**Kick-off: robotic palletizing cell**

System integrators keep asking us for a fenced robotic palletizing cell that they can fit to packing halls of different shapes. We plan 25 a year.

**The work.** Two packing lines deliver filled cases at 864 mm roller height, through the cell's right side. A case is 400 x 500 x 190 mm and weighs 12 kg. Its lid won't carry it. The cell stacks at least 500 cases an hour on EN 13698-1 pallets (1,200 x 800 x 144 mm, up to 25 kg each), up to 1,500 mm above the pallet. Fork trucks bring empty pallets in stacks of ten and collect full ones, both at the front. Taking a full pallet away must not stop the stacking.

**The robot.** 110 kg at the flange, tool included, on an ISO 9409-1-125-6-M10 face, because integrators will hang their own tools on it. Sites differ, so it must serve places 2 m from its axis at line height, all the way round. The integrator supplies the controller in its own cabinet.

**The site.**
- Floor space 8.0 x 6.5 m, 4.2 m under the beams.
- Dry hall, 5 to 35 °C.
- 400 V three-phase and 6 bar air.
- The site's truck lifts 1,500 kg, so nothing heavier may need lifting in one piece.

**Safety.** Guarding to ISO 13855 and ISO 13857. If air or power fails, neither cases nor pallets may drop.

**Cost.** Works cost of 150,000 euros a cell or less, without the controller.

We are a general machine works with one fitting crew. Tooling has to pay for itself on 25 sets a year, which rules out dies and press tools.

**Design reasoning**

**Two cases at a time, from below**

500 cases an hour is 7.2 s a case. The lids can't carry, so suction from above is out and something must go under the case and come out again. A 500 mm deep case needs a stroke of about 500 mm. At 600 mm/s, the two strokes of a cycle take 2 x 500 / 600 = 1.7 s, nearly a quarter of the time for a single case before the arm has moved. I lift two at once, which gives 14.4 s a cycle, pallet changes included.

The tool is a fork of sixteen S355 tines, 5 x 20 mm on edge, at 50 mm pitch. The pick tables have 30 mm rollers at 100 mm pitch, so two tines pass through each gap, 7.5 mm from the rollers. Two air cylinders hold the cases down with 530 N. The cases' 235 N acts 360 mm from the tines' roots and the cylinders' force 420 mm: (235 x 360 + 530 x 420) / 16 / 333 = 58 MPa in each tine, a sixth of S355's yield; how long the welds at the roots last must be calculated before release. A fixed stripper holds the cases back while the fork withdraws. The open fork is 625 mm deep and comes down behind the waiting row, so I leave 648 mm between the two tables' frames.

**An arm that keeps its tool level**

A gantry is the first alternative. To clear a 1,500 mm load its flange rises to 609 + 1,500 + 476 = 2,585 mm, and its column stands another 1,500 mm above that: 4,085 mm before its carriage has any height. That leaves 115 mm under 4.2 m, and to serve places 2 m out on every side its rails would have to span over 4 m each way.

A six-axis arm would do, but palletizing only needs a level tool that turns. An elbow drive like the shoulder's weighs about 81 kg and adds 81 x 9.81 x 0.95 = 755 N·m at the shoulder. I choose four driven axes and parallel links. Both arm motors sit at the shoulder. One turns the 950 mm lower arm; the other turns a 390 mm lever, whose rod pulls the forearm's equal tail. Two more rods and a crank keep the wrist level without a motor, which also serves the cost aim.

The shoulder stands 2,100 mm up, on a pedestal of 1,345 mm. The wrist works from 1,331 mm at the first layer to about 2,640 mm when it sets a case whose top is 1,500 mm above the pallet, so the shoulder lies between.

The payload alone puts 110 x 9.81 x 0.95 = 1,025 N·m on J2. With the castings I estimate 3,250 N·m, still to be tested. A 30 N·m motor through 171:1 gives 5,130 N·m before losses, and I rate the axis at 4,300. Its brake holds 35 x 171 = 5,985 N·m. J3 uses the same set; the payload asks 110 x 9.81 x 1.03 = 1,111 N·m of it. At 140°/s its motor runs at 3,990 rpm, just inside its 4,000. J1 has the same motor, geared 4:1 into a hollow 35.6:1 reducer and rated at 3,100 N·m. J4 gets 6 x 1.29 x 36.6 = 283 N·m before losses, for a rating of 220.

The drive rod is worst off at J3's peak of 9,000 N·m with the elbow at 155°: 9,000 / (0.39 x sin 155°) = 55 kN. Its pin sees that 32 mm from its seat, about 290 MPa, so the pins are 42CrMo4, which yields at about 650 MPa when quenched and tempered; their fatigue life at the seat's edge is still to be worked out.

Working all round, with a little overlap, means more than one turn: ±185°. A fixed stop can't allow that, so a dog under the turret drags a slotted ring to the end of its slots. One-shot dampers take the blow: 55 kN x 80 mm = 4.4 kJ, the energy of the loaded arm at full reach and speed. A motor still driving at J1's peak of 7,800 N·m adds 7,800 / 0.244 x 0.08 = 2.6 kJ, so the dampers need more stroke or force before release.

**Castings where the shape pays, tube elsewhere**

Twenty-five sets a year should repay foundry patterns, once quotes confirm it, but no dies. Base, turret, links, forearm and wrist are sand castings with 2° draft, cored where they are hollow, then machined. Base and motor covers are grey iron; turret, lower arm, lever, crank and rods are ductile iron. Forearm and wrist are A356, because in iron they would weigh over two and a half times as much, out at the end of the arm. Two highly loaded pins would work loose in aluminium, so they sit in steel bushes pressed in 0.06 to 0.11 mm tight, each locked by a dog-point screw.

The pedestal, conveyors, dispenser and fence are mostly sawn tube and laser-cut or folded S235, welded. The pedestal's four pads are faced, tapped and reamed together after welding, so that weld distortion doesn't reach the arm's seat. Pins and spacers are turned; the J1 and J4 gears are hobbed and case-hardened. Motors, reducers, bearings, cylinders and chains are bought.

**Pallets round three sides**

At 28 cases a pallet, 500 an hour uses 18 pallets an hour. Loading empties stops the cell at the end of a cycle. Singly that would happen every 3.4 minutes; a stack of ten lasts over half an hour. So a dispenser stands over the right lane. Four 20 mm fingers lift the stack off its lowest pallet. Even all ten pallets would put 613 N on each, which at its tip is 613 x 87 / 785 = 68 MPa.

Pallets travel the lanes sideways, with their bottom boards across the travel. A 100 mm board would dip between rollers, so the lanes have three chains. On the cross conveyor behind the pedestal the boards run lengthwise, so rollers at 181 mm pitch carry them. Corner transfers rise 25 mm between those rollers to change direction. The lanes, transfers and lift each have a gearmotor of the same 0.75 kW type. On the lift's sprocket it gives 380 / 0.0458 = 8,300 N, against 2,450 N for ten pallets, with the carriage's own weight on top.

**Keeping arms out**

The fence is 150 mm mesh, which an arm passes. Finer mesh doesn't help everywhere: beside the dispenser a finger yoke comes within 52 mm of the wires. I rivet a clear 2 mm PET pane to the other face of each frame, which lets the fence stay where it is. Fifteen degrees of warming moves its furthest hole about 1.3 mm, and the holes allow 2.05.

Light grids guard the pallet openings, and scanners watch the open rear and left bay. There are two stop zones. The outfeed zone stops only the left lane and its transfer, so the arm goes on stacking while a truck collects.

**Lines, assembly, service**

Ten cables and hoses rise through a 60 mm tube in J1. Six serve the turret's motors; the others run inside the lower arm and forearm. A rotary union with a slip ring feeds the tool through J4.

The waist goes on the pedestal first, then lower arm and lever with their reducers, forearm, crank with the front rod, wrist, the two rear rods and the three large motors. Conveyors stand before the fence, and the panes go on once the panels are screwed to their posts. Eight M20 screws free the arm from the pedestal, and the turret has fork pockets. Jack screws move the lanes' tail shafts by up to 26 mm as the chains wear.

**Check against the brief**

- Feed and trucks: met; the pick rollers' tops lie at 849 + 15 = 864 mm on the right, and both lanes open to the front.
- 500 cases an hour: to be tested. The waist swings about 116° between the first table and the pallet, under a second at full speed.
- 1,500 mm load: met; with the tool 1,100 to 1,750 mm from J1, every layer keeps the lower arm at 12 to 112° (limits 5 and 130°), the lever at 72 to 161° (60 and 200°) and the elbow at 36 to 97° (30 and 155°).
- Payload 110 kg: ratings cover the estimated torques; to be tested. The tool, at about 50 kg, and two cases make 74 kg. The flange is to the standard, with six M10 on a 125 mm circle.
- 2 m at line height all round: met by the arm's own reach, 2,238 mm over ±185°; fence and conveyors must be placed to suit.
- Stacks of ten: the lift's fingers are strong enough, at under a quarter of C45's yield, and so is its drive: 8,300 - 2,450 = 5,850 N is far more than the carriage weighs; its frame and guides are to be tested.
- Stacking during collection, and nothing dropped on failure: designed in, to be tested. Brakes hold arm and lift; without air, the cases stay on the fork and the fingers under the stack.
- Space: met as drawn, 7,095 x 5,873 mm over tunnels, feet and stop buttons, about 3,650 mm high; the depth with light curtains is still to be shown.
- Single lift: met, the arm at an estimated 1,030 kg.
- 5 to 35 °C: met for the panes; the rest to be tested.
- 400 V and 6 bar: met. The 20 A feed gives 13.9 kVA for the cell's own 5 x 0.75 + 3 x 0.37 = 4.9 kW of drives, and at 6 bar a transfer's cylinders push 18,800 N under a full pallet's 3,540 N.
- ISO 13855: missed. All three pairs of grids stand too close to the parts that they stop. The front left one is 85 mm from the lane's chains, where two beams need at least 850. Moving it out makes the cell over 6.6 m deep. So before release all three pairs must give way to light curtains of 14 mm resolution, too tall to reach over, and the fence must follow them out as far as the stopping times, still to be measured, demand. The front has 6,500 - 5,873 = 627 mm left for that; the inner pair takes room from the left bay, where it must look across above the lane's chains, with sheet closing the space below. The rear scanner's field would reach out past the posts and take from those 627 mm, so fence panels with a gate must close the rear. Their widths and the gate's place and interlock are still to be worked out.
- ISO 13857: missed at the floor, where the 100 mm gap under the panels still admits an arm, and beside the light columns, where the gaps to the fence posts do too. The panes close the panels themselves. The feed tunnels miss too: they are open 1,080 - 864 = 216 mm above the rollers, and their 850 mm length only serves openings up to 120 mm. More length alone won't do, as a slot over 180 mm admits a whole body, so they need muted light curtains. Before release, steel strips along the bottom rails and beside the columns must narrow both gaps to what the standard allows at that distance from moving parts. How the floor strips clear the ducts, the cables and the gates' swing is still to be worked out; the widths of those beside the columns follow from the columns that the light curtains need. The model still has the light grids, the present fence line, the open rear and both gaps; it doesn't yet have the light curtains, the sheet below the inner pair, the rear panels and gate, or the strips.
- 150,000 euros: not costed, which must be done before release. Four servo axes instead of six, one gearmotor type for lanes, transfers and lift, and sand castings instead of dies serve it.

Other weak spots: the fence stops people, not the arm, so the controller must keep the tool off it. That takes safety-rated limits on the arm's space, with its stopping distance counted in, so the integrator must choose a controller that has them, and set them before the first run; the arm's motors have safety-rated encoders to feed it. Gates open only 80°. The rotary union is glued to its tube, which makes it slow to replace. One tool cable runs within a millimetre of a cut plate edge, so the edge must get a guard or the cable another path. Lever, crank and forearm may hide small casting voids, so the first castings should be sectioned.

design.py (build123d, millimetres) builds the pieces and their assembly, and ends with product, the parts list, where each made piece names the folder of its shop programs. Its other words: bodies: what moves as one, the first standing still; joins: how the copies of a body hold; joints: a tree, each at 0 in the pose drawn; stops: copies that meet at the end of a range; loops: pins that close a linkage; couples: gears, screws, belts and cables; followers: pushed along until they touch; cables: drawn only; order: each copy with the way it comes from, and how far; show: about six seconds of the product at work; stands: false if it is held, hung or bolted down; mounted: what a wall, door or bench holds; yearly: how many are made in a year; spec: the ratings, loads, sizes and flows of such a product; drives: what moves each axis; tools: tool points with their payload; tolerances: datums, sizes and fits that matter, by piece. Part 1 of 7:

FILE: design.py
"""Robotic palletizing cell: a four-axis parallel-link arm with a fork gripper, pallet conveyors, dispenser, desk and fence."""

import math
from bisect import bisect
from contextlib import contextmanager
from functools import cache
from itertools import accumulate
from types import SimpleNamespace as Sizes

from build123d import *


# ---- Arm: axes. The origin is on the floor under J1. Links are drawn with X along them and Z toward the J2 motor.
MOUNT_Z, WAIST_Z, TURRET_Z = 1345, 1570, 1640
SHOULDER_X, SHOULDER_Z = 255, 2100
LOWER_ARM, FOREARM, TAIL, CRANK_ARM = 950, 1030, 390, 300
LOWER_ANGLE, FORE_ANGLE = 125, 19
CRANK_FRONT, CRANK_REAR = 40, 150
J4_OUT, J4_DOWN = 225, 228  # wrist pivot to the J4 reducer's output face

# ---- Arm: castings
DRAFT = 2
IRON_WALL, ALLOY_WALL = 12, 10
BASE_SIDE, BASE_FOOT, BASE_DECK, BASE_R, BASE_NECK_R = 620, 32, 30, 275, 228
BASE_BOLTS = [(sx * a, sy * b) for a, b in ((275, 205), (205, 275)) for sx in (-1, 1) for sy in (-1, 1)]
PAD_AT, BASE_DOWEL, DOWEL_SEAT = 240, 16, 24  # two dowels in opposite pads of the pedestal locate the base
BASE_DOWELS = [(-PAD_AT, -PAD_AT), (PAD_AT, PAD_AT)]
BOX_X, BOX_Z, BOX_W, BOX_H, BOX_L, BOX_WALL = -315, 125, 250, 180, 136, 4  # connector box
BOX_SCREWS, BOX_LEDGE = [(x, y) for x in (-105, 105) for y in (-65, 65)], 28
DECK_R, DECK_H, DECK_WALL = 265, 155, 22
CHEEK_IN, CHEEK_OUT, CHEEK_R = 132, 190, 200
WEB_X, WEB_H, GUARD_SCREWS, GUARD_T = 262, 106, [(-140, 140), (-140, 175)], 3
CHEEK_WAY, CHEEK_WAY_D = (SHOULDER_X, 215), 40  # for the motor cables
COVER_R, MOTOR_FACE, HUB_FACE, HUB_R = 195, 260, 105, 125
J1_MOTOR_H, J1_MOTOR_ANGLE, PINION_WAY = 200, 240, (150, 70, 180)  # the cored way: diameter, from, to
POCKET_XS, POCKET_Y, POCKET_FACE, POCKET_SCREWS = (-110, 185), 82, 267, [(-35, 0), (35, 0)]  # forklift pockets
POCKET_W, POCKET_H, POCKET_L, POCKET_WALL = 150, 100, 130, 8
LOWER_MID, FORK_NEAR, FORK_FAR, FORK_SLOT, FORK_ROOT = 40, 188, -131, (-76, 116), 746
LOWER_ROWS = [(-125, -125, 125, -25, 100), (60, -138, 118, -25, 100), (210, -162, 82, -25, 108), (360, -175, 66, -27, 160),
              (520, -172, 62, -55, 181), (700, -138, 66, -116, 183), (850, -102, 80, -126, 183), (1036, -86, 86, -126, 183)]
LOWER_ROOM = [(66, -126, 104, -13, 88), (135, -138, 88, -13, 90), (210, -150, 70, -13, 96), (360, -163, 54, -15, 147), (520, -160, 50, -42, 169), (640, -140, 52, -85, 171), (728, -118, 56, -106, 171)]
LOWER_WINDOWS, LOWER_WINDOW_D, LOWER_DISH_R = [(270, -45), (650, -42)], 84, 98  # core and cable openings on the far side
LOWER_PADS, FORE_THREADS = [(540, 80), (690, 71)], [(165, 60), (200, 60)]  # seats for the user's hose clips
FORE_MID, FORE_HUB, FORE_TIP = 68, (-68, 108), (0, 110)
FORE_ROWS = [(-462, -72, 72, 37, 103), (-310, -54, 88, 35, 103), (-160, -13, 155, -35, 103), (0, -40, 198, -62, 103), (160, -10, 210, -62, 103),
             (350, 30, 203, -45, 103), (700, -10, 125, 3, 104), (900, -40, 80, 5, 105), (1088, -58, 58, 5, 105)]
FORE_ROOM = [(-440, -32, 32, 50, 90), (-390, -57, 59, 47, 93), (-310, -43, 77, 45, 93), (-250, -28, 98, 27, 93), (-160, -3, 144, -24, 93), (0, -28, 188, -52, 93), (160, 0, 200, -52, 93), (350, 40, 193, -35, 93), (700, 0, 115, 13, 94), (950, -36, 60, 15, 95)]
FORE_WINDOWS, FORE_WINDOW_D = [(175, 62), (520, 95), (820, 35), (-265, 28)], 60
SLEEVES = {LOWER_WINDOW_D: (40, [(*LOWER_WINDOWS[0], -26), (*LOWER_WINDOWS[1], -116)]),  # length and places of the cables' sleeves
           FORE_WINDOW_D: (16, [(*FORE_WINDOWS[0], -65), (*FORE_WINDOWS[2], 1)])}
DUCT_START, DUCT_SLOPE, DUCT_L, DUCT_W, DUCT_H, DUCT_WALL, DUCT_SCREWS = (0, 234), -5, 1075, 40, 30, 2, (90, 470)
DUCT_Z = 21  # the duct's end swings between the wrist's frame and its motor, and past its gear case
ROD_W, ROD_GAP, ROD_EYE_R = 58, 3, 48
ROD_HALF = ROD_W / 2 + ROD_GAP
FRONT_ROD_Z, REAR_ROD_Z = -102, -284
CRANK_HUB, CRANK_MID = (-220, -136), -178
BOSS_POCKET = (64, -204)  # cored in the rear rod's two bosses: diameter, floor
LEVER_MID = -68
WRIST_MID, WRIST_UNDER, WRIST_DECK, WRIST_TOP, WRIST_NOSE = -36, -183, -128, -125, 378
WRIST_GUIDE_SCREWS, WRIST_CLAMP_L = (-130, 60), 50
WRIST_SEATS = (43, 51)  # depths of the reducer's and the motor's bore

# ---- Arm: hard stops and mastering
J1_LIMIT, LOWER_LIMITS, LEVER_LIMITS, OVERRUN = 185, (5, 130), (60, 200), 3  # the controller's limits; the stops lie OVERRUN beyond them
RING_R, RING_T, RING_BORE, HORN_T = 197, 12, 348, 25  # J1
DOG_R, DOG_T, DOG_W, DOG_HEAD, DOG_NOSE, DOG_SCREW_Y, DOG_DOWEL_Y, DOG_SINK = 244, 40, 130, 40, 30, 48, 24, 17
DOG_DOWEL_ZONE = 0.02  # position of the dowels' seats
PEG_D, PEG_L, PEG_HEAD, PEG_M, PEG_THREAD = 20, 13, 5, 16, 20  # the shoulder screws in the ring's slots leave it 1 of end play, as its plate varies by 0.5
DAMPER_D, DAMPER_L, DAMPER_STROKE, DAMPER_STUD = 38, 110, 80, 12
DAMPER_ANGLE, DAMPER_Z = 28, 20  # a damper's axis touches the dog's circle at this angle from the horn
STOP_R, STOP_ANGLE, STOP_BAR_D, BUFFER_D, BUFFER_BORE, BUFFER_L, LUG_R, LUG_T = 205, -68, 40, 63, 38.5, 250, 22, 40  # J2 and J3, from the shoulder
MASTER_D, MASTER_ANGLE = 12, 234  # a gauge pin enters with J1 at 0, the lower arm upright and the forearm 20 degrees down; J4 is set by its flange's dowel

# ---- Arm: pivots
TAPERS = {"32008": Sizes(bore=40, od=68, housing=67.95, way=58, width=19, cone=19, cup=14.5, seat=27, land=50, seal=7, grams=(89, 181)),  # ISO 355, in P7 housings
          "30212": Sizes(bore=60, od=110, housing=109.95, way=100, width=23.75, cone=22, cup=19, seat=36, land=75, seal=10, grams=(310, 590))}
SMALL, LARGE = TAPERS["32008"], TAPERS["30212"]
FIT, SPIGOT_PLAY, PRESS, LEAD = 0.02, 0.18, 0.06, 1  # play of a slip fit and of a reducer's spigot, off the shaft; interference; lead-in chamfer
PIN_SPIGOT, DEEP_SPIGOT, PIN_HEAD, PIN_SINK, BUSH_D, BUSH_L = 20, 40, 11, 25, 60, 62
BUSH_PRESS, BUSH_BAND, BUSH_CLOSURE = 0.09, 0.02, 0.02  # a pin bush stays tight in the warm aluminium; its bore closes as it is pressed in
BUSH_GROOVE_D, BUSH_GROOVE_W = 54, 6  # round its middle, for the set screw that keeps it in
BUSH_TAP_R, BUSH_SINK = 52, 25  # where that screw's thread starts in the casting, and the counterbore before it in the forearm's tail
BUSH_SCREW = Sizes(m=8, length=20, dog_d=5.5, dog_l=4, key=4, socket=5)  # ISO 4028
PINS = {"Rod pin": (ROD_W, PIN_SPIGOT, 90), "Drive pin": (ROD_W, DEEP_SPIGOT, 100), "Wrist pin": (FORE_TIP[1] - FORE_TIP[0], DEEP_SPIGOT, 150)}  # eye, spigot, screw
COLLAR_D, COLLAR_T, COLLAR_NIP = 90, 8, 0.3  # the collar stands proud, so that the cap clamps it
ELBOW_CAP_R, ELBOW_CAP_T, WRIST_CAP_R, WRIST_CAP_T, WRIST_CAP_BOLT_R = 70, 10, 48, 10, 42

# ---- Arm: drives
MOTORS = {"Axis": Sizes(flange=174, plate=18, length=245, cap=55, cap_d=176, pilot=114.3, circle=200, screw=12, shaft=35, shoulder=15, reach=80, key=10, end=8, kw=5.5, torques=(30, 100, 35), kg=30),
          "Wrist": Sizes(flange=130, plate=12, length=148, cap=30, cap_d=76, pilot=110, circle=145, screw=8, shaft=24, shoulder=12, reach=38, key=8, end=8, kw=1.8, torques=(6, 18, 8), kg=9)}  # torques: held, peak, brake
REDUCERS = {"Waist": Sizes(flange=440, body=370, bore=330, rim=(8, 70), height=95, hole=100, pilot=180, out_r=128, out_m=16, case_r=203, case_m=12, case_angles=range(15, 360, 30), sun=60, crank=110, top=165, ratio=35.6,
                           grams=(32000, 26000, 6200, 950, 1600, 300, 3800)),
            "Shoulder": Sizes(flange=330, body=280, bore=244, rim=(85, 115), height=115, hole=56, pilot=100, out_r=88, out_m=16, case_r=153, case_m=12, case_angles=range(15, 360, 30), sun=25, crank=64, top=0, ratio=171,
                              grams=(17800, 18800, 4450, 700, 1150, 220, 650)),
            "Wrist": Sizes(flange=180, body=140, bore=130, rim=(8, 45), height=54, hole=44, pilot=70, out_r=49, out_m=8, case_r=80, case_m=8, case_angles=(0, 40, 140, 180, 220, 320), sun=29, crank=45, top=66, ratio=36.6,
                           grams=(3800, 2350, 480, 70, 150, 20, 250))}
PILOT_H = 5
GEARS = {"Waist": Sizes(module=2.5, pinion=24, wheel=96, width=30, length=90, bore=84, way=76, bolt_r=51, m=8),
         "Wrist": Sizes(module=2, pinion=48, wheel=62, width=14, length=27, bore=38, way=32, bolt_r=24.5, m=4)}
BACKLASH, KEYWAY = 0.15, 3.3  # the keyways' depth in a hub is that of DIN 6885; the motors' h9 keys fit JS9 keyways, as the axes reverse
TUBE_D, TUBE_BORE, TUBE_SPIGOT, WRIST_TUBE_D, WRIST_TUBE_BORE, WRIST_TUBE_L = 75, 60, 70, 30, 24, 118
UNION_H, UNION_SPIGOT, UNION_SCREWS = 50, 20, [(-32, -14), (32, -14)]  # the rotary union over J4
SEALS = TAPERS | {"75": Sizes(land=TUBE_D, od=95, seal=10), "30": Sizes(land=WRIST_TUBE_D, od=42, seal=7)}
DECK_SEAL_DEPTH, DECK_FLAT_R, DECK_PORTS, WRIST_PORTS = 12, 125, [(-105, 30), (-55, 95)], [(-55, -18), (55, -18)]  # grease ports

# ---- Base connector panel
PLUG_AT, AIR_AT, BOARD_AT, BOARD_W, BOARD_H, BOARD_HOLES = (0, -30), (0, 35), (-68, 18), 56, 70, [(x, y) for x in (-23, 23) for y in (-30, 30)]
BOARD_T, BOARD_SPACER = 1.6, 6
HARNESS_HOLE, HARNESS_R, HARNESS = 80, 19, (10, 8, 12, 8, 8, 8, 12, 6, 12, 8)  # the lines, in their ring
PLUG_SCREWS, BATTERY_D, BATTERY_HEADER, ENCODER_HEADER = [(-36, 0), (36, 0)], 36, (0, -24), (0, 24)

# ---- Gripper: from the J4 output face
FLANGE_D, FLANGE_T, FLANGE_BOLT_R, FLANGE_PILOT, FLANGE_RECESS, FLANGE_DOWEL = 160, 22, 62.5, 80, 6, 10  # ISO 9409-1-125-6-M10
ADAPTER_BORE, DOWELS = 70, {FLANGE_DOWEL: 24, BASE_DOWEL: 40}
ADAPTER_T, BEAM_TOP, BEAM, BEAM_L, BEAM_Y, PILLAR_X = 15, -100, 60, 580, 120, 135
PRESS_X, PRESS_H, BRIDGE_T, SLIDE_BOLT_X, PILLAR_D, BEAM_WALL = 215, 75, 10, 88, 30, 5
PRESS_DOWN, PRESS_UP = 12, 18  # the hold-down's travel from the top of the cases
FORK_Y, FORK_T, FORK_STROKE, FORK_AXIS_Z, FORK_TUBE, FORK_WALL = 420, 5, 500, -76, 40, 3
YOKE_XS, YOKE_ZS = (-35, 35), (-32, 8)  # the fork's screws, from the cylinder's axis
TINES, TINE_PITCH, TINE_T, TINE_H, TINE_TIP, TINE_L = 16, 50, 5, 20, 8, 580
CASE_W, CASE_D, CASE_H, CASE_TOP, CASE_Y = 400, 500, 190, -266, 60
CASE_XS, HOLD_W, HOLD_TAPER, HOLD_T, HOLD_PAD_T = (-202, 202), 780, 10, 3, 10
STRIPPER_T, STRIPPER_SCREWS = 6, [(-SLIDE_BOLT_X, 376), (SLIDE_BOLT_X, 376)]

# ---- Pedestal
PEDESTAL_LEG, PEDESTAL_SPAN, PEDESTAL_PLATE, PEDESTAL_PAD, PEDESTAL_STRUT, PEDESTAL_RAIL_Z = 140, 330, 25, 40, 80, 643
PAD_RUN_OUT_D = 26  # holes in the top, under the pads, that the M20 tap runs out into
PEDESTAL_ANCHOR_D, PEDESTAL_ANCHORS = 24, [(sx * a, sy * b) for a, b in ((430, 190), (190, 430)) for sx in (-1, 1) for sy in (-1, 1)]

# ---- Fence
POST, POST_WALL, POST_H, POST_CAP_T, FOOT_T, POST_HOLES, LATCH_Z = 60, 3, 2300, 6, 8, (400, 2000), 1200
LATCH_SCREWS, RIVET_HOLE, RIVET_HEAD = [(0, -15), (0, 15)], 9, 0.6
STEM_L, POST_BRACKET_T = 48, 4
POST_FOOT_T, POST_ANCHORS = 10, [(x, y) for x in (-33, 33) for y in (-58, 58)]
FRAME, FRAME_WALL, PANEL_Z0, PANEL_Z1, MESH_PITCH, WIRE = 20, 2, 100, 2296, 150, 3
PANELS, GATES = (720, 1020, 1200, 1500), (640, 940)
# An arm would pass the mesh, so a clear pane on the other face of each frame shuts its openings (ISO 13857)
PANE_T, PANE_EDGE, PANE_PLAY, PANE_HOLE, PANE_SLOT = 2, 1, 3, 9, 5  # its edge inside the frame's, and its play round what passes it
PANE_RIVET_D, PANE_RIVET_HEAD, PANE_RIVET_PITCH, PANE_RIVET_ROWS = 4.9, 16, 420, 6
# The packing line's two case conveyors dock on the pick tables through the right fence, each under a fixed tunnel and over a coded switch
FEED_PANELS = {12: "Front", 13: "Rear"}
TUNNEL_X, TUNNEL_L, TUNNEL_TOP, TUNNEL_T, TUNNEL_BOLTS = 480, 850, 1080, 4, (510, 660, 810)  # from a pick table's middle
FEED_FRAME_T, FEED_FRAME_W, FEED_SILL, FEED_PLAY, DOCK_SCREWS = 3, 30, 60, 3, [(-30, 0), (30, 0)]
FRONT_Y = -2835
MESH_SCREWS, MESH_BACK_T, SIGN_BACKS, SIGN_Z = [(-25, -45), (25, 45)], 5, (-145, 145), 1560
REQUEST_W, REQUEST_H, REQUEST_R, REQUEST_Z = 80, 120, 10, 1575
REQUEST_PANELS, REQUEST_XS = {1: "Outfeed", 3: "Corner", 9: "Dispenser"}, {"Outfeed": 455, "Corner": 306, "Dispenser": 150}  # from a panel's start
FENCE_RUNS = [((-2945, FRONT_Y), 90, (1500,)), ((-4025, 130), 0, (1020,)), ((-2945, 130), 90, (1500, 1020)), ((-790, FRONT_Y), 90, (1200, 720, 1020)),
              ((-790, -795), 0, (720,)), ((770, FRONT_Y), 90, (720, 1200)), ((2750, FRONT_Y), 90, (1200, 1500, 1500, 1200))]  # first post, heading, panels
GATE_SITES = {"centre gate": ((-10, -795), 1, 640, 50, -820), "left gate": ((-2945, -1275), -1, 940, 38, -4055)}  # post, hand, width, open by, start of its top rail
GATE_AXIS, GATE_LEAF, GATE_GAP, GATE_SWING, TOP_RAIL, TOP_RAIL_L, TOP_RAIL_HOLES = (45, -50), 25, 80, 80, 50, 1620, (30, 810, 1110, 1590)
KNUCKLE_D, KNUCKLE_H, KNUCKLE_UP, STRIKE_X, GATE_SWITCH_H = 24, 40, 20, 95, 180  # the strike plates' ends from the middle of their post

# ---- Light columns
COLUMN_W, COLUMN_D, COLUMN_H, COLUMN_T = 100, 130, 1268, 4
COLUMN_SITES = [(-2755, -2812, 0, True), (-997, -2812, 180, False), (939, FRONT_Y, 0, True), (2589, FRONT_Y, 180, False), (-2810, 392, 0, True), (-1021, 392, 180, False)]  # x, y, turn, stop button
BEAM_HEIGHTS = (400, 900)  # ISO 13855, for two beams
COLUMN_HOLES, COLUMN_SCREWS, GRID_SCREWS, STATION_Z, STATION_SCREWS = (473, 674, 875), (50, 125), (500, 800), 1222, [(-26, -26), (26, 26)]
STATION_HOLE, LUG_HOLE, LUG_HOLE_AT = 15, 22, (35, 32)  # for the cables
OPEN_COLUMN, BEAM_WINDOW = COLUMN_SITES[2], 30  # the sender on the post beside it looks through its web
MUTING_COLUMNS, MUTING_L, COLUMN_SLOTS = COLUMN_SITES[4:], 330, [(0, -40), (0, 40)]
SCANNER_SITES = [(-150, 2050, 0), (-2640, -580, 90)]  # they watch the open rear and the left bay
GROMMETS = {STATION_HOLE: COLUMN_T, LUG_HOLE: FOOT_T}

# ---- Conveyors
LEFT_LANE, RIGHT_LANE, LEFT_HEAD_Y, RIGHT_HEAD_Y, TRANSFER_Y, STOP_XS, STOP_Y = -1930, 1690, -2595, 250, 530, (-1939, 1737), -2775
CHAIN_TOP, STRANDS, SIDE_X, SIDE_T, SHAFT_D, DRIVE_X, TORQUE_Y = 478, (-525, 0, 525), 560, 10, 35, 750, -100
CHAINS = {"Lane": Sizes(name="16B-1", teeth=30, r=121.5, roller=15.9, tooth=16, plate=21, width=33), "Lift": Sizes(name="12B-1", teeth=15, r=45.8, roller=12.1, tooth=11, plate=16, width=20)}
KEY_W, KEY_H, KEY_SEAT, KEYS, HUB_D, HUB_L = 10, 8, 5, {"Short": 36, "Long": 100}, 60, 56  # DIN 6885 A
SHAFT_Z = CHAIN_TOP - CHAINS["Lane"].r - CHAINS["Lane"].plate / 2
LANES = {"Short": 45 * 25.4, "Long": 111 * 25.4}  # between the shafts; with its take-up spent, the left lane still clears the corner transfer by 15
TIE, TIE_Z, TIE_END, LEG_X, RAIL_END, TRANSFER_STROKE, UNIT_BOLTS = 40, 357, 200, 400, 140, 25, [(-65, 0), (65, 0)]
UNIT_T, UNIT_END, TAKE_UP, JACK_X, JACK_GAP, JACK_LUG_T = 14, 78, 26, 9, 6, 12  # flange bearings, and the tail shafts' jack screws
RAIL_W, RAIL_H, STRIP_T, STRIP_SCREWS = 40, 70, 10, {"Short": (120, 740), "Long": range(120, 2500, 580)}
PROFILE_SLIDE = 16  # a screw's room along its slot in the plastic wear strips and chain guides
NIP_GUARD_R, NIP_GUARD_T, NIP_GUARD_SLANT, NIP_GUARD_BOLTS = 128, 3, 60, (25, 85)  # the bolts from a rail's end
LIFTER_SCREWS, SYNC_X, SYNC_Z, SYNC_ARM, SYNC_T, SYNC_BUSH, SYNC_OUT = [(-60, 0), (60, 0)], 130, 200, 80, 15, 24, 70
STOP_W, STOP_H, STOP_T, STOP_BOLT_Z, STOP_BOLTS, GUSSET_X, SKIRT_ANCHORS = 1200, 440, 5, 368, range(-540, 541, 270), 495, [(x, -55) for x in (-560, 0, 560)]
ANCHOR_SLEEVE = 18
GUIDE_X, GUIDE_Z, GUIDE_L, GUIDE_Y, GUIDE_POSTS = 625, 558, 1100, -2100, {-1: 770, 1: 940}
GUIDE_T, GUIDE_ARM, GUIDE_ARM_WALL, GUIDE_ARM_X, GUIDE_BOLTS = 4, 80, 3, 15, [(155, -450), (155, 450)]  # from the guide's face
BEDS = {"Cross": Sizes(count=30, pitch=181, d=80, z=425, width=970, wall=4, teeth=17, idler=40, axle=20, m=10, drive=(-1120, 313), guide=(90, 720, 1400, 2000, 2540), grams=6500,
                       under_stop=29, way_out=[(0, 0, 100)]),
        "Pick": Sizes(count=9, pitch=100, d=30, z=849, width=560, wall=6, teeth=9, idler=28, axle=12, m=6, drive=(-240, 755), guide=(50, 150, 250, 350), grams=700,
                      under_stop=1, way_out=[(0, 0, 28), (0, 60, 0), (0, 0, 60)])}  # a roller's way out, past the case guide
CROSS_X, CROSS_Y, CROSS_HALF, CROSS_Z0, CROSS_Z1 = (LEFT_LANE + RIGHT_LANE) / 2, 900, 2720, 245, 445
CROSS_LEGS = (150, 1130, 1550, 2070, 2550)  # one stands between each two of the corner transfer's windows
SIDE_RAIL, SIDE_RAIL_WALL, SIDE_RAIL_L, SIDE_RAIL_Z, SIDE_RAIL_MITRE, SIDE_RAIL_PLAY = 30, 3, 2280, 515, 60, 5  # the play to each side of a pallet
REAR_RAILS, RAIL_BRACKETS = (-7, 7), (-5, -2, 2, 5)  # in roller pitches: rails from the bed's middle, brackets from a rail's
RAIL_BRACKET_W, RAIL_BRACKET_T, RAIL_BRACKET_BOLTS = 60, 5, [(-17, 422), (17, 422)]
BLADE_W, BLADE_T, BLADE_FOOT, BLADE_Z, BLADE_STROKE, BLADE_SCREWS = 760, 6, 70, (400, 520), 60, [(0, -60), (0, 60)]  # the build place's stop
PICK_YS, PICK_FOOT_OUT = (-1020, 200), (45, 0)  # the open fork comes down between the two tables
PICK_L, PICK_Z, PICK_TOP, PICK_LEG_X, PICK_FOOT_X, CASE_EDGE = 910, 686, 860, 845, 834, 40
# Two sensors see a row complete: they look between the tines, and stand further apart than a case is long
CASE_SENSOR_XS, CASE_SENSOR_Z, CASE_SENSOR_W, CASE_SENSOR_SCREWS = (-360, 60), 785, 36, [(-10, 0), (10, 0)]
BED_CHAIN = Sizes(pitch=12.7, plate=11.8, inside=7.75, width=16, tooth=7.2, addendum=2.4, play=0.3)  # ISO 606 08B-1, and its play over the guides
IDLER_TEETH, IDLER_L, DRIVE_TEETH, DRIVE_HOLE = 9, 26, 14, 66
BED_CHAIN_Y, BED_SCREW, BED_TAKE_UP, BED_GUIDE_H, LEDGE_W, LEDGE_T = 18, 42, 15, 15, 25, 6
LANE_PALLETS, BUILD_X, BUILD_Y = [(LEFT_LANE, -2140), (RIGHT_LANE, -2115)], -30, CROSS_Y + BEDS["Cross"].width / 2
PALLET_L, PALLET_W, PALLET_BOARD, PALLET_BLOCK = 1200, 800, 22, 78  # EN 13698-1
END_STOP_X = LEFT_LANE - PALLET_L / 2 - 5
CORNER_SENSOR_LEAD = 25  # it keeps the right corner's beam clear of the side rail
PALLET_SENSORS = [(-1680, LANE_PALLETS[0][1] - PALLET_W / 2), (END_STOP_X + 23, BUILD_Y), (BUILD_X - PALLET_L / 2 + 148, BUILD_Y), (1510, BUILD_Y + PALLET_W / 2 - CORNER_SENSOR_LEAD), (1440, -2115)]

# ---- Dispenser: from the right lane's middle, under the lift shaft
PORTAL_Y, PORTAL_X, PORTAL_W, PORTAL_D, PORTAL_T, PORTAL_H, PORTAL_BEAM = -1400, 855, 100, 250, 6, 1520, 120
LIFT_SHAFTS, LIFT_CHAIN_X, LIFT_DOWN, COVER_SCREWS, BRACKET_T = (140, 1578), 785, 330, (300, 1400), 20
HOIST_CHEEK_X, HOIST_CHEEK_T, IDLER_TAKE_UP, ANCHOR_SCREWS, LIMIT_X, LIMIT_ZS, LIMIT_SCREWS = 100, 12, 20, (-48, -26), 765, (1015, 1345), [(0, -12), (0, 12)]
OUTRIGGER_X, OUTRIGGER_Z, OUTRIGGER_L = 805, 85, 1120
LIFT_RAIL_X, LIFT_RAIL_Z, LIFT_RAIL_HOLES, BLOCK_H, BLOCK_SCREWS = 795, (498, 1398), range(528, 1398, 60), 36, [(x, y) for x in (-17.5, 17.5) for y in (-17.5, 17.5)]
LUG_DOUBLER_X, LUG_DOUBLER_W, LUG_DOUBLER_T = 712, 104, 12
CARRIAGE, CARRIAGE_WALL, CARRIAGE_L, CARRIAGE_ZS, UPRIGHT_X, BRACE_ZS = 70, 4, 1660, (868, 1338), 390, (940, 1262)
CARRIAGE_POST_X, CARRIAGE_POST_W, CARRIAGE_POST_VENT = 650, 50, 200  # behind the masts
BRACE_RIB_L, BRACE_RIB_H = 270, 30
MAST_X, MAST_Y, MAST_Z = (430, 620), -305, (815, 2225)
ARM_X, ARM_END, ARM_Z, ARM_W, ARM_WALL, ARM_PLUG_D = 677, -1240, (833, 983), 100, 5, 40
FINGER_Z, FINGER_D, FINGER_L, FINGER_Y, FINGER_STROKE, YOKE_X, YOKE_T = 888, 20, 225, 185, 80, 88, 10  # the yoke from the arm's middle

# ---- Control desk: from the middle of its front, on the floor
DESK_AT, DESK_W, DESK_D, DESK_H, DESK_T, DOOR_H, DOOR_SWING = (-351, -2620), 600, 400, 1116, 2, 800, 271
DESK_HOOD = [(DESK_D - DESK_T, DESK_H - 1), (325, DESK_H - 1), (-75, 945), (-75, 865), (1, 806)]
DESK_START, DESK_HALT, DESK_STOP, DESK_SWITCH, DESK_SCREEN = (0, -50), (-205, 10), (-85, -50), (-200, 115), (5, 85)
CELL_RESET = (70, -50)  # each reset lies over 700 from the mesh of its own zone
OUTFEED_RESET = (170, 900)  # in the right side
AIR_PLATE_Z, AIR_PLATE_T, DESK_AIR_X, DESK_VALVES_X, AIR_UNIT_SCREWS = 640, 6, -125, 150, [(-112, 0), (112, 0)]  # outside on the back, as seen from there
DESK_ANCHORS, EARTH_STUDS = [(x, y) for x in (-250, 250) for y in (70, 250)], ((70, 600), (220, 200))
DOOR_LOCKS, DOOR_HINGES, DIN_RAILS, DIN_SCREWS, GEAR_PLATE_Y, GEAR_PLATE_T = [(-255, 110), (-255, 700)], (130, 670), (225, 375, 520, 745), (-262, 262), 357, 5

# ---- Floor ducts: x from and to, y from and to. None crosses the way to a gate
FLOOR_DUCTS = {"Desk": (-601, -101, -2110, -680), "Front": (-2560, -601, -2090, -1970), "Cross": (-2340, 1120, -680, -480), "Right": (1000, 1120, -2440, -680), "Rear": (680, 780, -480, 1740)}
FLOOR_DUCT_H, FLOOR_DUCT_T, KNOCK_OUT, ARM_HOSE_X = 30, 1.5, 80, -520
KNOCK_OUTS = [(-1165, -2090), (-1800, -2090), (-1440, -480), (ARM_HOSE_X, -480), (680, 1449), *[(1000, y) for y in (-1476, -1300, -1142, -970)], *[(780, y) for y in (-288, -40, 74, 575, 666)]]

# ---- Fasteners: ISO metric pitch, clearance hole, and ISO 4762 head and key
PITCH = {3: 0.5, 4: 0.7, 5: 0.8, 6: 1, 8: 1.25, 10: 1.5, 12: 1.75, 16: 2, 20: 2.5}
CLEAR = {3: 3.4, 4: 4.5, 5: 5.5, 6: 6.6, 8: 9, 10: 11, 12: 13.5, 16: 17.5, 20: 22}
HEAD = {3: (5.5, 2.5), 4: (7, 3), 5: (8.5, 4), 6: (10, 5), 8: (13, 6), 10: (16, 8), 12: (18, 10), 16: (24, 14), 20: (30, 17)}
NUTS = {6: (10, 5.2), 8: (13, 6.8), 10: (16, 8.4), 12: (18, 10.8), 24: (36, 21.5)}  # ISO 4032: across flats, height
WASHER_T = 1.6  # ISO 7089 M6

EDGE_BREAK = 0.3  # all laser-cut, sawn and milled edges are broken by hand before coating; this is not drawn

STEEL, SHEET, ALLOY_STEEL, GEAR_STEEL = "mild steel S235", "steel DC01", "alloy steel 42CrMo4", "case-hardening steel 16MnCr5"
STRONG_STEEL = "structural steel S355"
IRON, DUCTILE, CAST_ALLOY, ALUMINIUM = "cast iron", "ductile iron", "aluminium A356", "aluminium 6061-T6"
YELLOW, BLACK, DARK, GREY, LIGHT = "#f0e02c paint", "#1c1c1c paint", "#454545 paint", "#757573 paint", "#d2d2d2 paint"
WHITE, RED, BLUE, ZINC = "#deded8 paint", "#d9453a paint", "#3c3cc8 paint", "zinc steel"
UP, DOWN, LEFT, RIGHT, FRONT, BACK = (0, 0, 1), (0, 0, -1), (-1, 0, 0), (1, 0, 0), (0, -1, 0), (0, 1, 0)
ON, UNDER, CUT = (Align.CENTER, Align.CENTER, Align.MIN), (Align.CENTER, Align.CENTER, Align.MAX), Mode.SUBTRACT
MIDDLE = [(0, 0)]
PIECES = {}


# ======== Features that many pieces share

def made(material, finish, **more):
    """Lists the piece of a make_ function as made in the shop."""
    def enter(make):
        folder = make.__name__.removeprefix("make_")
        PIECES[folder.replace("_", " ").capitalize()] = {"folder": folder, "material": material, "finish": finish, **more}
        return cache(make)
    return enter


def buy(piece, sold_as, finish, grams, material="steel", **more):
    PIECES[piece] = {"bought": sold_as, "material": material, "finish": finish, "grams": round(grams), **more}


def bought(*words, **more):
    """Lists the piece of a make_ function as bought."""
    def enter(make):
        buy(make.__name__.removeprefix("make_").replace("_", " ").capitalize(), *words, **more)
        return cache(make)
    return enter


def polar(r, angle):
    return Vector(r, 0).rotate(Axis.Z, angle)


def ring(r, count, first=0):
    return [tuple(polar(r, first + 360 * k / count))[:2] for k in range(count)]


def corners(x, y):
    return [(a, b) for a in (-x, x) for b in (-y, y)]


def top(z):
    return Plane.XY.offset(z)


def under(z):
    """The face at z that looks down; its y runs against the piece's."""
    return Plane((0, 0, z), RIGHT, DOWN)


def facing(origin, way):
    """A face that looks along way, with its x along the piece's X, or along Y if it looks along X."""
    return Plane(origin, BACK if way[0] else RIGHT, way)


def threads(plane, m, depth, at=MIDDLE):
    """The tapped holes of a bought part."""
    return [{"male": False, "d": m, "pitch": PITCH[m], "from": plane.from_local_coords((x, y, 0)), "to": plane.from_local_coords((x, y, -depth))} for x, y in at]


def fine_thread(d, z0, z1, male=True):
    return [{"male": male, "d": d, "pitch": 1.5, "from": [0, 0, z0], "to": [0, 0, z1]}]


def block(x0, x1, y0, y1, z0, z1, mode=Mode.ADD):
    with Locations(((x0 + x1) / 2, (y0 + y1) / 2, (z0 + z1) / 2)):
        Box(abs(x1 - x0), abs(y1 - y0), abs(z1 - z0), mode=mode)


def stud(plane, d, height, at=MIDDLE):
    with Locations(*[plane.location * Pos(*p) for p in at]):
        Cylinder(d / 2, height, align=ON)


def bore(plane, d, depth, at=MIDDLE, lead=0):
    with Locations(*[plane.location * Pos(*p) for p in at]):
        Cylinder(d / 2, depth, align=UNDER, mode=CUT)
        if lead:
            Cone(d / 2, d / 2 + lead, lead, align=UNDER, mode=CUT)


def tap(plane, m, depth, at=MIDDLE):
    """Blind threads, drilled three pitches deeper."""
    bore(plane, m, depth, at)
    bore(plane, round(m - PITCH[m], 1), depth + 3 * PITCH[m], at)


def turned(*profile, mode=Mode.ADD):
    """Revolves a half section (radius, z) about Z."""
    with BuildSketch(Plane.XZ) as half:
        Polygon(*profile, align=None)
    revolve(half.sketch.faces(), Axis.Z, mode=mode)


def sleeve(od, inside, z0, z1, lead=0):
    r = od / 2
    rim = [(r - lead, z0), (r, z0 + lead), (r, z1 - lead), (r - lead, z1)] if lead else [(r, z0), (r, z1)]
    turned((inside / 2, z0), *rim, (inside / 2, z1))


def box_tube(w, h, wall, length):
    """Hollow section along Z from 0, with corners of 1.5 walls."""
    with BuildSketch() as cut:
        RectangleRounded(w, h, 1.5 * wall)
        RectangleRounded(w - 2 * wall, h - 2 * wall, wall / 2, mode=CUT)
    extrude(cut.sketch, length)


def plate(plane, outline, t, holes=None):
    """A flat piece that stands t high on the plane; holes: {diameter: places}."""
    with BuildSketch(plane) as flat:
        add(outline)
        for d, places in (holes or {}).items():
            with Locations(*places):
                Circle(d / 2, mode=CUT)
    extrude(flat.sketch, t, plane.z_dir)


def shape(*points, r=0):
    with BuildSketch() as flat:
        Polygon(*points, align=None)
        if r:
            fillet(flat.vertices(), r)
    return flat.face()


def window(plane, outline, depth, at=MIDDLE):
    with BuildSketch(plane) as flat, Locations(*at):
        add(outline)
    extrude(flat.sketch, depth, -plane.z_dir, mode=CUT)


def slot(w, h):
    return wrap((0, (w - h) / 2, w / 2), (0, (h - w) / 2, w / 2)) if h > w else wrap(((h - w) / 2, 0, h / 2), ((w - h) / 2, 0, h / 2))


def sliding_holes(plane, d, depth, xs):
    """Along a plastic profile: the first hole locates it, and the others are slots for pitch error and its growth with warmth."""
    bore(plane, d, depth, [(xs[0], 0)])
    window(plane, slot(d + PROFILE_SLIDE, d), depth, [(x, 0) for x in xs[1:]])


def folded(plane, points, t, length):
    """Sheet of thickness t whose middle follows the points, bent with an inside radius of 1.25 t."""
    points, sides = [Vector(*p) for p in points], []
    ways = [(b - a).normalized() for a, b in zip(points, points[1:])]
    for off in (-t / 2, t / 2):
        here, edges = points[0] + ways[0].rotate(Axis.Z, 90) * off, []
        for corner, a, b in zip(points[1:], ways, ways[1:]):
            back = 1.75 * t * math.tan(math.radians(a.get_angle(b)) / 2)
            start, end = corner - a * back + a.rotate(Axis.Z, 90) * off, corner + b * back + b.rotate(Axis.Z, 90) * off
            edges += [Edge.make_line(here, start), Edge.make_tangent_arc(start, a, end)]
            here = end
        sides.append(edges + [Edge.make_line(here, points[-1] + ways[-1].rotate(Axis.Z, 90) * off)])
    one, two = sides
    rim = Wire([*one, *two, Edge.make_line(one[0] @ 0, two[0] @ 0), Edge.make_line(one[-1] @ 1, two[-1] @ 1)])
    extrude(plane * Face(rim), length, plane.z_dir)


def wrap(*wheels):
    """The face inside a taut line round circles (x, y, r), given anticlockwise; a negative r is a hollow."""
    runs = []
    for (x, y, r), (u, v, s) in zip(wheels, wheels[1:] + wheels[:1]):
        out = polar(1, math.degrees(math.atan2(v - y, u - x) - math.acos((r - s) / math.hypot(u - x, v - y))))
        runs.append(Edge.make_line(Vector(x, y) + out * r, Vector(u, v) + out * s))
    arcs = [Edge.make_tangent_arc(a @ 1, a % 1, b @ 0) for a, b in zip(runs, runs[1:] + runs[:1])]
    return Face(Wire([e for pair in zip(runs, arcs) for e in pair]))


def oblong(x0, x1, y0, y1, r):
    return wrap((x0 + r, y0 + r, r), (x1 - r, y0 + r, r), (x1 - r, y1 - r, r), (x0 + r, y1 - r, r))


def drafted(outline, mid, *ends, edge=0, mode=Mode.ADD):
    """A cast pad: the outline at the parting mid, drawn with draft to each end, where its edge is rounded."""
    for end in ends:
        with BuildPart() as pad:
            face = outline.moved(Pos(0, 0, mid))
            extrude(face if end > mid else -face, abs(end - mid), taper=DRAFT)
            if edge:
                fillet(pad.faces().sort_by(Axis.Z)[-1 if end > mid else 0].edges(), edge)
        add(pad.part, mode=mode)


def boss(at, r, mid, *ends, mode=Mode.ADD):
    """A round cast boss, r at the parting mid, with draft to each end."""
    levels = sorted((mid, *ends))
    with BuildPart() as cone:
        turned((0, levels[0]), *[(r - abs(z - mid) * math.tan(math.radians(DRAFT)), z) for z in levels], (0, levels[-1]))
    add(cone.part.moved(Pos(*tuple(at)[:2])), mode=mode)


def section(x, y0, y1, z0, z1, full, mid):
    """A link's outline across X: full 2 is an ellipse, 8 nearly square; both halves lean in from the parting mid."""
    y, half, edges = (y0 + y1) / 2, (y1 - y0) / 2, []
    for high in (z1 - mid, z0 - mid):
        lean = min(math.tan(math.radians(DRAFT)) * abs(high), 0.6 * half)
        turns = [k * math.pi / 400 for k in range(401)]
        rise = [abs(math.sin(t)) ** (2 / full) if 0 < k < 400 else 0 for k, t in enumerate(turns)]
        fine = [Vector(x, y + (half - lean * r) * math.copysign(abs(math.cos(t)) ** (2 / full), math.cos(t)), mid + high * r) for t, r in zip(turns, rise)]
        run = [0, *accumulate((b - a).length for a, b in zip(fine, fine[1:]))]
        spots = [(bisect(run, s := run[-1] * k / 16) - 1, s) for k in range(1, 16)]
        points = [fine[0], *(fine[i] + (fine[i + 1] - fine[i]) * ((s - run[i]) / (run[i + 1] - run[i])) for i, s in spots), fine[-1]]
        ways = [Vector(0, -lean, way * high).normalized() * (run[-1] / 16) for way in (1, -1)]
        edges.append(Edge.make_spline(points, ways, parameters=list(range(17)), scale=False))
    return Wire(edges)


def barrel(row, depth, mid):
    """Rows that close a link's end over depth, as a barrel about Z."""
    x, y0, y1, z0, z1 = row
    y, rows = (y0 + y1) / 2, []
    for f in (0.12, 0.2, 0.3, 0.4, 0.5, 0.6, 0.7, 0.8, 0.87, 0.93, 0.97, 0.99, 1):
        g = 1 - (1 - f) ** 4 * 1.3
        rows.append((x + depth * (1 - math.sqrt(1 - f * f)), y + (y0 - y) * f, y + (y1 - y) * f, mid + (z0 - mid) * g, mid + (z1 - mid) * g))
    return rows


def even(rows, count):
    """Rows at even steps, on curves that pass through the given ones without overshoot."""
    steps = [math.hypot(b[0] - a[0], max(abs(v - u) for u, v in zip(a[1:], b[1:]))) for a, b in zip(rows, rows[1:])]
    rates = [[(v - u) / h for u, v in zip(a, b)] for a, b, h in zip(rows, rows[1:], steps)]
    slopes = [rates[0], *([2 * p * q / (p + q) if p * q > 0 else 0 for p, q in zip(a, b)] for a, b in zip(rates, rates[1:])), rates[-1]]
    for i in range(count):
        s, k = i * sum(steps) / (count - 1), 0
        while k < len(steps) - 1 and s > steps[k]:
            s, k = s - steps[k], k + 1
        t, h = s / steps[k], steps[k]
        yield [(1 + 2 * t) * (1 - t) ** 2 * a + t * (1 - t) ** 2 * h * p + t * t * (3 - 2 * t) * b + t * t * (t - 1) * h * q
               for a, b, p, q in zip(rows[k], rows[k + 1], slopes[k], slopes[k + 1])]


def flowing(rows, full, mid, ends=None, count=24):
    """A smooth link along X through rows (x, y0, y1, z0, z1); ends: the radii of its two barrels."""
    if ends:
        rows = barrel(rows[0], ends[0], mid) + rows[1:-1] + barrel(rows[-1], -ends[1], mid)[::-1]
    return Solid.make_loft([section(*row, full, mid) for row in even(rows, count)])


def gear_outline(module, teeth):
    """Involute teeth of 20 degrees, one of them on +X."""
    pitch_r, pressure = module * teeth / 2, math.radians(20)
    base, root, tip = pitch_r * math.cos(pressure), pitch_r - 1.25 * module, pitch_r + module

    def half(r):
        roll = math.acos(min(base / r, 1))
        return math.degrees((math.pi * module / 2 - BACKLASH) / (2 * pitch_r) + math.tan(pressure) - pressure - math.tan(roll) + roll)

    radii, edges = [max(base, root) + (tip - max(base, root)) * k / 4 for k in range(5)], []
    for a in [360 * k / teeth for k in range(teeth)]:
        for side in (-1, 1):
            edges.append(Edge.make_spline([polar(r, a + side * half(r)) for r in radii]))
            if root < base:
                edges.append(Edge.make_line(polar(root, a + side * half(root)), polar(base, a + side * half(root))))
        edges.append(Edge.make_three_point_arc(polar(tip, a - half(tip)), polar(tip, a), polar(tip, a + half(tip))))
        edges.append(Edge.make_three_point_arc(polar(root, a + half(root)), polar(root, a + 180 / teeth), polar(root, a + 360 / teeth - half(root))))
    return Face(Wire(edges))


# ======== Arm: castings. Each *_casting is the outer body, with stock on the faces that are machined.
# Where bosses and ribs meet a casting, the patterns' wax fillets are not drawn

SHOULDER = Vector(SHOULDER_X, SHOULDER_Z)
ELBOW = SHOULDER + polar(LOWER_ARM, LOWER_ANGLE)
WRIST = ELBOW + polar(FOREARM, FORE_ANGLE)
TO_TAIL, TO_FRONT, TO_REAR = polar(-TAIL, FORE_ANGLE), polar(CRANK_ARM, CRANK_FRONT), polar(CRANK_ARM, CRANK_REAR)
CHEEK = Vector(SHOULDER_X, SHOULDER_Z - TURRET_Z)
CENTRES = {name: g.module * (g.pinion + g.wheel) / 2 for name, g in GEARS.items()}
J1_MOTOR = polar(CENTRES["Waist"], J1_MOTOR_ANGLE)
BASE_H = WAIST_Z - MOUNT_Z
DUCT_SEAT = Plane((*DUCT_START, DUCT_Z), polar(1, DUCT_SLOPE), polar(1, DUCT_SLOPE + 90))
GREASE_PORTS = ring(110, 2, 0)
RING_SEAT, RING_SCREWS = BASE_H - RING_T, ring(RING_R, 3)[1:]
DOG_SCREWS, DOG_DOWELS = ([(-DOG_R, -y), (-DOG_R, y)] for y in (DOG_SCREW_Y, DOG_DOWEL_Y))
RING_SWING = math.ceil(J1_LIMIT + OVERRUN - 180 + DAMPER_ANGLE + math.degrees(math.atan((DAMPER_L - DAMPER_STROKE + DOG_NOSE / 2) / DOG_R)))
DAMPER_SEATS = [Plane(polar(DOG_R, hand * DAMPER_ANGLE) + (0, 0, DAMPER_Z), polar(1, hand * DAMPER_ANGLE), polar(1, hand * (DAMPER_ANGLE + 90))).offset(-DAMPER_STROKE) for hand in (-1, 1)]
STOP_BAR, MASTER = CHEEK + polar(STOP_R, STOP_ANGLE), CHEEK + polar(STOP_R, MASTER_ANGLE)
GUARD_FACE = top(MOTORS["Axis"].flange / 2 - J1_MOTOR.Y)


def lug_tips(limits):
    """A link's two stop lugs, which meet the buffer from either side."""
    touch = 2 * math.degrees(math.asin((BUFFER_D / 2 + LUG_R) / (2 * STOP_R)))
    return [polar(STOP_R, STOP_ANGLE + hand * (touch + OVERRUN) - limit) for hand, limit in zip((1, -1), limits)]


def stop_lugs(limits, mid):
    for tip in lug_tips(limits):
        drafted(wrap((tip.X / 2, tip.Y / 2, 2 * LUG_R), (tip.X, tip.Y, LUG_R)), mid, mid - LUG_T / 2, mid + LUG_T / 2, edge=4)


def output_bolts(r):
    return [p for first in (38, 60, 82) for p in ring(r.out_r, 3, first)]


def case_bolts(r):
    return [tuple(polar(r.case_r, a))[:2] for a in r.case_angles]


def motor_seat(plane, m, depth):
    bore(plane, m.pilot, depth, lead=LEAD)
    tap(plane, m.screw, 2 * m.screw, ring(m.circle / 2, 4, 45))


def output_seat(plane, r):
    bore(plane, r.pilot, PILOT_H + 2, lead=LEAD)
    tap(plane, r.out_m, 29, output_bolts(r))


def case_seat(plane, r, depth):
    bore(plane, r.body, depth, lead=LEAD)
    tap(plane, r.case_m, 2 * r.case_m + 2, case_bolts(r))

def pin_seat(at, z, way, spigot=PIN_SPIGOT, thread=33):
    plane = facing((at.X, at.Y, z), way)
    bore(plane, SMALL.bore, spigot + 2, lead=LEAD)
    tap(plane.offset(-spigot - 2), 16, thread)


def bearing_seats(x, faces, b):
    """Seats for two taper roller bearings and their seals, from both faces to a shoulder between them."""
    for plane in (under(faces[0]), top(faces[1])):
        bore(plane, b.housing, b.seat, [(x, 0)], LEAD)
    bore(top(faces[1]), b.way, faces[1] - faces[0], [(x, 0)])


def base_casting(stock=0):
    half = BASE_SIDE / 2
    with BuildPart() as base:
        turned((0, 0), (BASE_R, 0), (BASE_R - 6, 70), (BASE_NECK_R + 6, BASE_H - 22), (BASE_NECK_R - 8, RING_SEAT), (0, RING_SEAT))
        boss((0, 0), 172, RING_SEAT - 4, BASE_H + stock)
        drafted(oblong(-half, half, -half, half, 70), 0, BASE_FOOT - 4, edge=6)
        for bolt in BASE_BOLTS:
            boss(bolt, 24, 10, BASE_FOOT + stock)
        drafted(oblong(BOX_X - 10, -150, -140, 140, 14), 0, RING_SEAT, edge=5)  # pad for the connector box
        drafted(oblong(150, 335, -75, 75, 24), 0, BASE_H - 20, edge=14)  # stop block
        drafted(oblong(300, 378, -50, 50, 18), 0, 118, edge=10)
        for angle in range(45, 360, 90):  # ribs to the feet
            with BuildSketch(top(20).rotated((0, 0, angle))) as foot, Locations((275, 0)):
                RectangleRounded(180, 28, 11)
            with BuildSketch(top(BASE_H - 28).rotated((0, 0, angle))) as crest, Locations((215, 0)):
                RectangleRounded(50, 18, 7)
            loft([foot.sketch, crest.sketch])
    return base.part


def base_room():
    """The hollow of the bell, open below."""
    with BuildPart() as room:
        turned((0, -50), (BASE_R - 24, -50), (BASE_R - 22, 0), (BASE_R - 28, 70), (BASE_NECK_R - 12, BASE_H - 52), (BASE_NECK_R - 30, BASE_H - BASE_DECK - 2), (0, BASE_H - BASE_DECK - 2))
        drafted(oblong(BOX_X + 22, -150, -85, 85, 20), 0, -50, BASE_H - 42, edge=10)
        drafted(oblong(150, 310, -50, 50, 16), 0, -50, BASE_H - 48, edge=10)
        drafted(oblong(270, 356, -28, 28, 16), 0, -50, 96, edge=8)  # the wall stays even in the stop block's step
    return room.part


@made(IRON, GREY)
def make_base():
    r, rear = REDUCERS["Waist"], facing((BOX_X, 0, BOX_Z), LEFT)
    with BuildPart() as base:
        add(base_casting())
        add(base_room(), mode=CUT)
        block(BOX_X, BOX_X - 20, -150, 150, BOX_LEDGE, BASE_H, CUT)
        bore(top(BASE_H), r.pilot, PILOT_H + 2, lead=LEAD)
        bore(top(BASE_H), TUBE_SPIGOT, BASE_DECK + 2)
        bore(top(BASE_H), CLEAR[r.out_m], BASE_DECK, output_bolts(r))
        bore(top(BASE_H - BASE_DECK), 30, 2, output_bolts(r))
        bore(top(BASE_FOOT), CLEAR[20], BASE_FOOT, BASE_BOLTS)
        bore(under(0), BASE_DOWEL, 20, [(x, -y) for x, y in BASE_DOWELS])
        bore(top(RING_SEAT), PEG_M, BASE_DECK, RING_SCREWS)
        bore(top(RING_SEAT), MASTER_D, 20, [(-DOG_R, 0)])
        bore(rear, HARNESS_HOLE, 40)
        tap(rear, 8, 24, BOX_SCREWS)
    return base.part


def turret_casting(stock=0):
    lug, half = CHEEK + TO_REAR, MOTORS["Axis"].flange / 2
    with BuildPart() as deck:
        turned((0, -stock), (DECK_R, -stock), (DECK_R, 45), (DECK_R - 12, 66), (205, 112), (178, DECK_H - 14), (150, DECK_H - 4), (DECK_FLAT_R, DECK_H), (0, DECK_H))
    with BuildPart() as tower:  # seat of the J1 motor
        drafted(oblong(J1_MOTOR.X - half - 4, J1_MOTOR.X + half + 4, 30, J1_MOTOR_H + 30, 14), -J1_MOTOR.Y - half, -J1_MOTOR.Y + half)
        split(bisect_by=Plane((0, J1_MOTOR_H + stock, -J1_MOTOR.Y), z_dir=(0, -1, -stock / 160)))
    with BuildPart() as turret:
        add([deck.part.rotate(Axis.X, -90), tower.part])
        drafted(oblong(WEB_X - 26, WEB_X + 26, 6, WEB_H, 20), 0, -CHEEK_IN - 20, CHEEK_IN + 20)  # web between the cheeks
        foot = [(45, 45, 30), (255, 45, 36), (CHEEK.X, CHEEK.Y, CHEEK_R)]
        for side, shoulder in ((1, (75, 380, 36)), (-1, (lug.X + 12, lug.Y - 6, 44))):
            drafted(wrap(*foot, shoulder), side * CHEEK_IN, side * (CHEEK_OUT - 4), edge=12)
            boss(CHEEK, 180, side * (CHEEK_IN + 20), side * (CHEEK_OUT + stock))
            drafted(wrap((105, 178, 22), (265, 178, 22), (288, 228, 20), (105, 262, 22)), side * CHEEK_OUT, side * (CHEEK_IN + 30), edge=10, mode=CUT)
            for x in POCKET_XS:
                drafted(oblong(x - 62, x + 62, POCKET_Y - 28, POCKET_Y + 28, 16), side * CHEEK_IN, side * (POCKET_FACE + stock))
        boss(lug, 52, -CHEEK_IN + 2, REAR_ROD_Z + ROD_HALF - stock)
        boss(lug, BOSS_POCKET[0] / 2 + 2, -CHEEK_IN + 2, BOSS_POCKET[1], mode=CUT)
        drafted(wrap((CHEEK.X + 95, CHEEK.Y + 150, 30), (CHEEK.X + 62, CHEEK.Y + 222, 24), (CHEEK.X + 5, CHEEK.Y + 175, 24)), CHEEK_IN, CHEEK_IN + 44, edge=8)  # lug for the transport brace
    return turret.part


def turret_room(stock=0):
    """The J1 gear case, open below."""
    r = REDUCERS["Waist"].body / 2 - 5
    with BuildPart() as room:
        turned((0, -stock), (r, -stock), (r, 42), (222, 50), (185, 95), (145, DECK_H - DECK_WALL), (0, DECK_H - DECK_WALL))
        stud(top(PINION_WAY[1]), PINION_WAY[0], PINION_WAY[2] - PINION_WAY[1], [(J1_MOTOR.X, J1_MOTOR.Y)])
        stud(top(0), TUBE_D + 5, DECK_H + 1)
    return room.part.rotate(Axis.X, -90)


@made(DUCTILE, YELLOW)
def make_turret():
    deck = facing((0, DECK_H, 0), BACK)
    with BuildPart() as turret:
        add(turret_casting())
        add(turret_room(), mode=CUT)
        case_seat(facing((0, 0, 0), FRONT), REDUCERS["Waist"], 28)
        motor_seat(facing((J1_MOTOR.X, J1_MOTOR_H, -J1_MOTOR.Y), BACK), MOTORS["Axis"], J1_MOTOR_H - PINION_WAY[2])
        bore(deck, SEALS["75"].od, DECK_SEAL_DEPTH)
        bore(deck.offset(J1_MOTOR_H - DECK_H), SEALS["75"].od, J1_MOTOR_H - DECK_H)  # the seal passes the motor's seat
        bore(deck, 6, DECK_WALL, DECK_PORTS)
        tap(facing((0, 0, 0), FRONT), 16, 26, DOG_SCREWS)
        bore(facing((0, 0, 0), FRONT), BASE_DOWEL, DOWEL_SEAT + 2, DOG_DOWELS)
        bore(facing((-DOG_R, 0, 0), FRONT), MASTER_D, DECK_H)
        tap(GUARD_FACE, 6, 12, GUARD_SCREWS)
        for side in (1, -1):
            case_seat(facing((CHEEK.X, CHEEK.Y, side * CHEEK_OUT), (0, 0, side)), REDUCERS["Shoulder"], CHEEK_OUT - CHEEK_IN)
            bore(facing((*CHEEK_WAY, side * CHEEK_OUT), (0, 0, side)), CHEEK_WAY_D, CHEEK_OUT - CHEEK_IN)
            for at, d in ((STOP_BAR, STOP_BAR_D), (MASTER, MASTER_D)):
                bore(facing((at.X, at.Y, side * CHEEK_OUT), (0, 0, side)), d, CHEEK_OUT - CHEEK_IN)
            for x in POCKET_XS:
                tap(facing((x, POCKET_Y, side * POCKET_FACE), (0, 0, side)), 16, 26, POCKET_SCREWS)
        pin_seat(CHEEK + TO_REAR, REAR_ROD_Z + ROD_HALF, DOWN)
    return turret.part


COVER_H, COVER_STEP, COVER_ROOM = MOTOR_FACE - CHEEK_OUT - 2, 28, 50


def motor_cover_casting(stock=0):
    with BuildPart() as cover:
        turned((0, 0), (COVER_R, 0), (COVER_R - 2, 40), (COVER_R - 10, 50), (138, 54), (0, 54))
        boss((0, 0), 138, 40, COVER_H + stock)
    return cover.part


@made(IRON, YELLOW)
def make_motor_cover():
    r, m = REDUCERS["Shoulder"], MOTORS["Axis"]
    with BuildPart() as cover:
        add(motor_cover_casting())
        bore(under(0), r.flange, COVER_STEP, lead=LEAD)
        bore(under(0), r.bore, COVER_ROOM)
        bore(top(COVER_H), m.pilot, COVER_H, lead=LEAD)
        bore(top(COVER_H), m.screw, COVER_H - COVER_ROOM, ring(m.circle / 2, 4, 45))
        bore(top(COVER_H), 6, COVER_H - COVER_ROOM, GREASE_PORTS)
        bore(top(COVER_H), CLEAR[r.case_m], COVER_H, case_bolts(r))
        bore(top(COVER_H), 21, COVER_H - COVER_STEP - 18, case_bolts(r))
    return cover.part


@cache
def lower_arm_casting(stock=0):
    with BuildPart() as arm:
        add(flowing(LOWER_ROWS, 7, LOWER_MID, (HUB_R, 86), 48))
        boss((0, 0), HUB_R - 14, LOWER_MID, HUB_FACE + stock)
        boss((LOWER_ARM, 0), 84, LOWER_MID, FORK_FAR - stock, FORK_NEAR + stock)
        stop_lugs(LOWER_LIMITS, LOWER_MID)
        for x, y in LOWER_PADS:
            drafted(oblong(x - 26, x + 26, 54, y, 8), LOWER_MID, LOWER_MID - 20, LOWER_MID + 100, edge=3)
    return arm.part


@cache
def lower_arm_cores():
    """The hollow of the beam with its windows, the gap of the fork, and the dish behind the hub."""
    with BuildPart() as room:
        add(flowing(LOWER_ROOM, 6, LOWER_MID, count=12))
        bore(top(HUB_FACE), 2 * (LOWER_DISH_R + IRON_WALL), 2 * HUB_FACE)
        stud(under(LOWER_MID), LOWER_WINDOW_D, 210, [(x, -y) for x, y in LOWER_WINDOWS])
        for x, y in LOWER_PADS:  # the clips' seats are hollow, so that they freeze with the wall
            drafted(oblong(x - 18, x + 18, 30, y - 9, 6), LOWER_MID, LOWER_MID - 12, LOWER_MID + 92, edge=2)
    with BuildPart() as gap:
        block(FORK_ROOT, LOWER_ARM + 140, -170, 140, FORK_SLOT[0], FORK_SLOT[1] + 16)
        fillet(gap.edges().filter_by(Axis.Y).group_by(Axis.X)[0], 24)
        bore(top(FORK_NEAR), 124, FORK_NEAR - FORK_SLOT[1], [(LOWER_ARM, 0)])
        stud(top(FORK_FAR - 35), LARGE.land - 10, FORK_NEAR - FORK_FAR + 70, [(LOWER_ARM, 0)])
    with BuildPart() as dish:
        turned((0, -70), (LOWER_DISH_R - 4, -70), (LOWER_DISH_R, LOWER_MID), (LOWER_DISH_R - 10, 60), (0, 60))
    return room.part, gap.part, dish.part


@made(DUCTILE, YELLOW)
def make_lower_arm():
    elbow = facing((LOWER_ARM, 0, FORK_NEAR), UP)
    with BuildPart() as arm:
        add(lower_arm_casting())
        add(lower_arm_cores(), mode=CUT)
        output_seat(top(HUB_FACE), REDUCERS["Shoulder"])
        bore(elbow, LARGE.land, FORK_NEAR - FORK_FAR)
        bore(elbow, COLLAR_D + 1, COLLAR_T, lead=LEAD)
        tap(elbow, 6, 14, ring(ELBOW_CAP_R, 4, 45))
        bore(top(LOWER_MID + LUG_T / 2), MASTER_D, LUG_T, lug_tips(LOWER_LIMITS)[1:])
    return arm.part


TAIL_BUSH, WRIST_BUSH = Plane((-TAIL, 0, ROD_HALF), RIGHT, DOWN), top(-ROD_GAP)  # the faces that the pin bushes go into


def beside_bush(face, r):
    """The plane that a pin bush's set screw passes at r from the axis."""
    return facing(face.from_local_coords((-r, 0, -BUSH_L / 2)), LEFT)


def bush_seat(face, sunk=0):
    """The bore for a pin bush and the thread for its set screw, which lies sunk where the wall is thick."""
    bore(face, BUSH_D, BUSH_L, lead=LEAD)
    bore(beside_bush(face, BUSH_TAP_R), BUSH_SCREW.m, BUSH_TAP_R)
    if sunk:
        bore(beside_bush(face, BUSH_TAP_R + sunk), CLEAR[BUSH_SCREW.m], sunk)
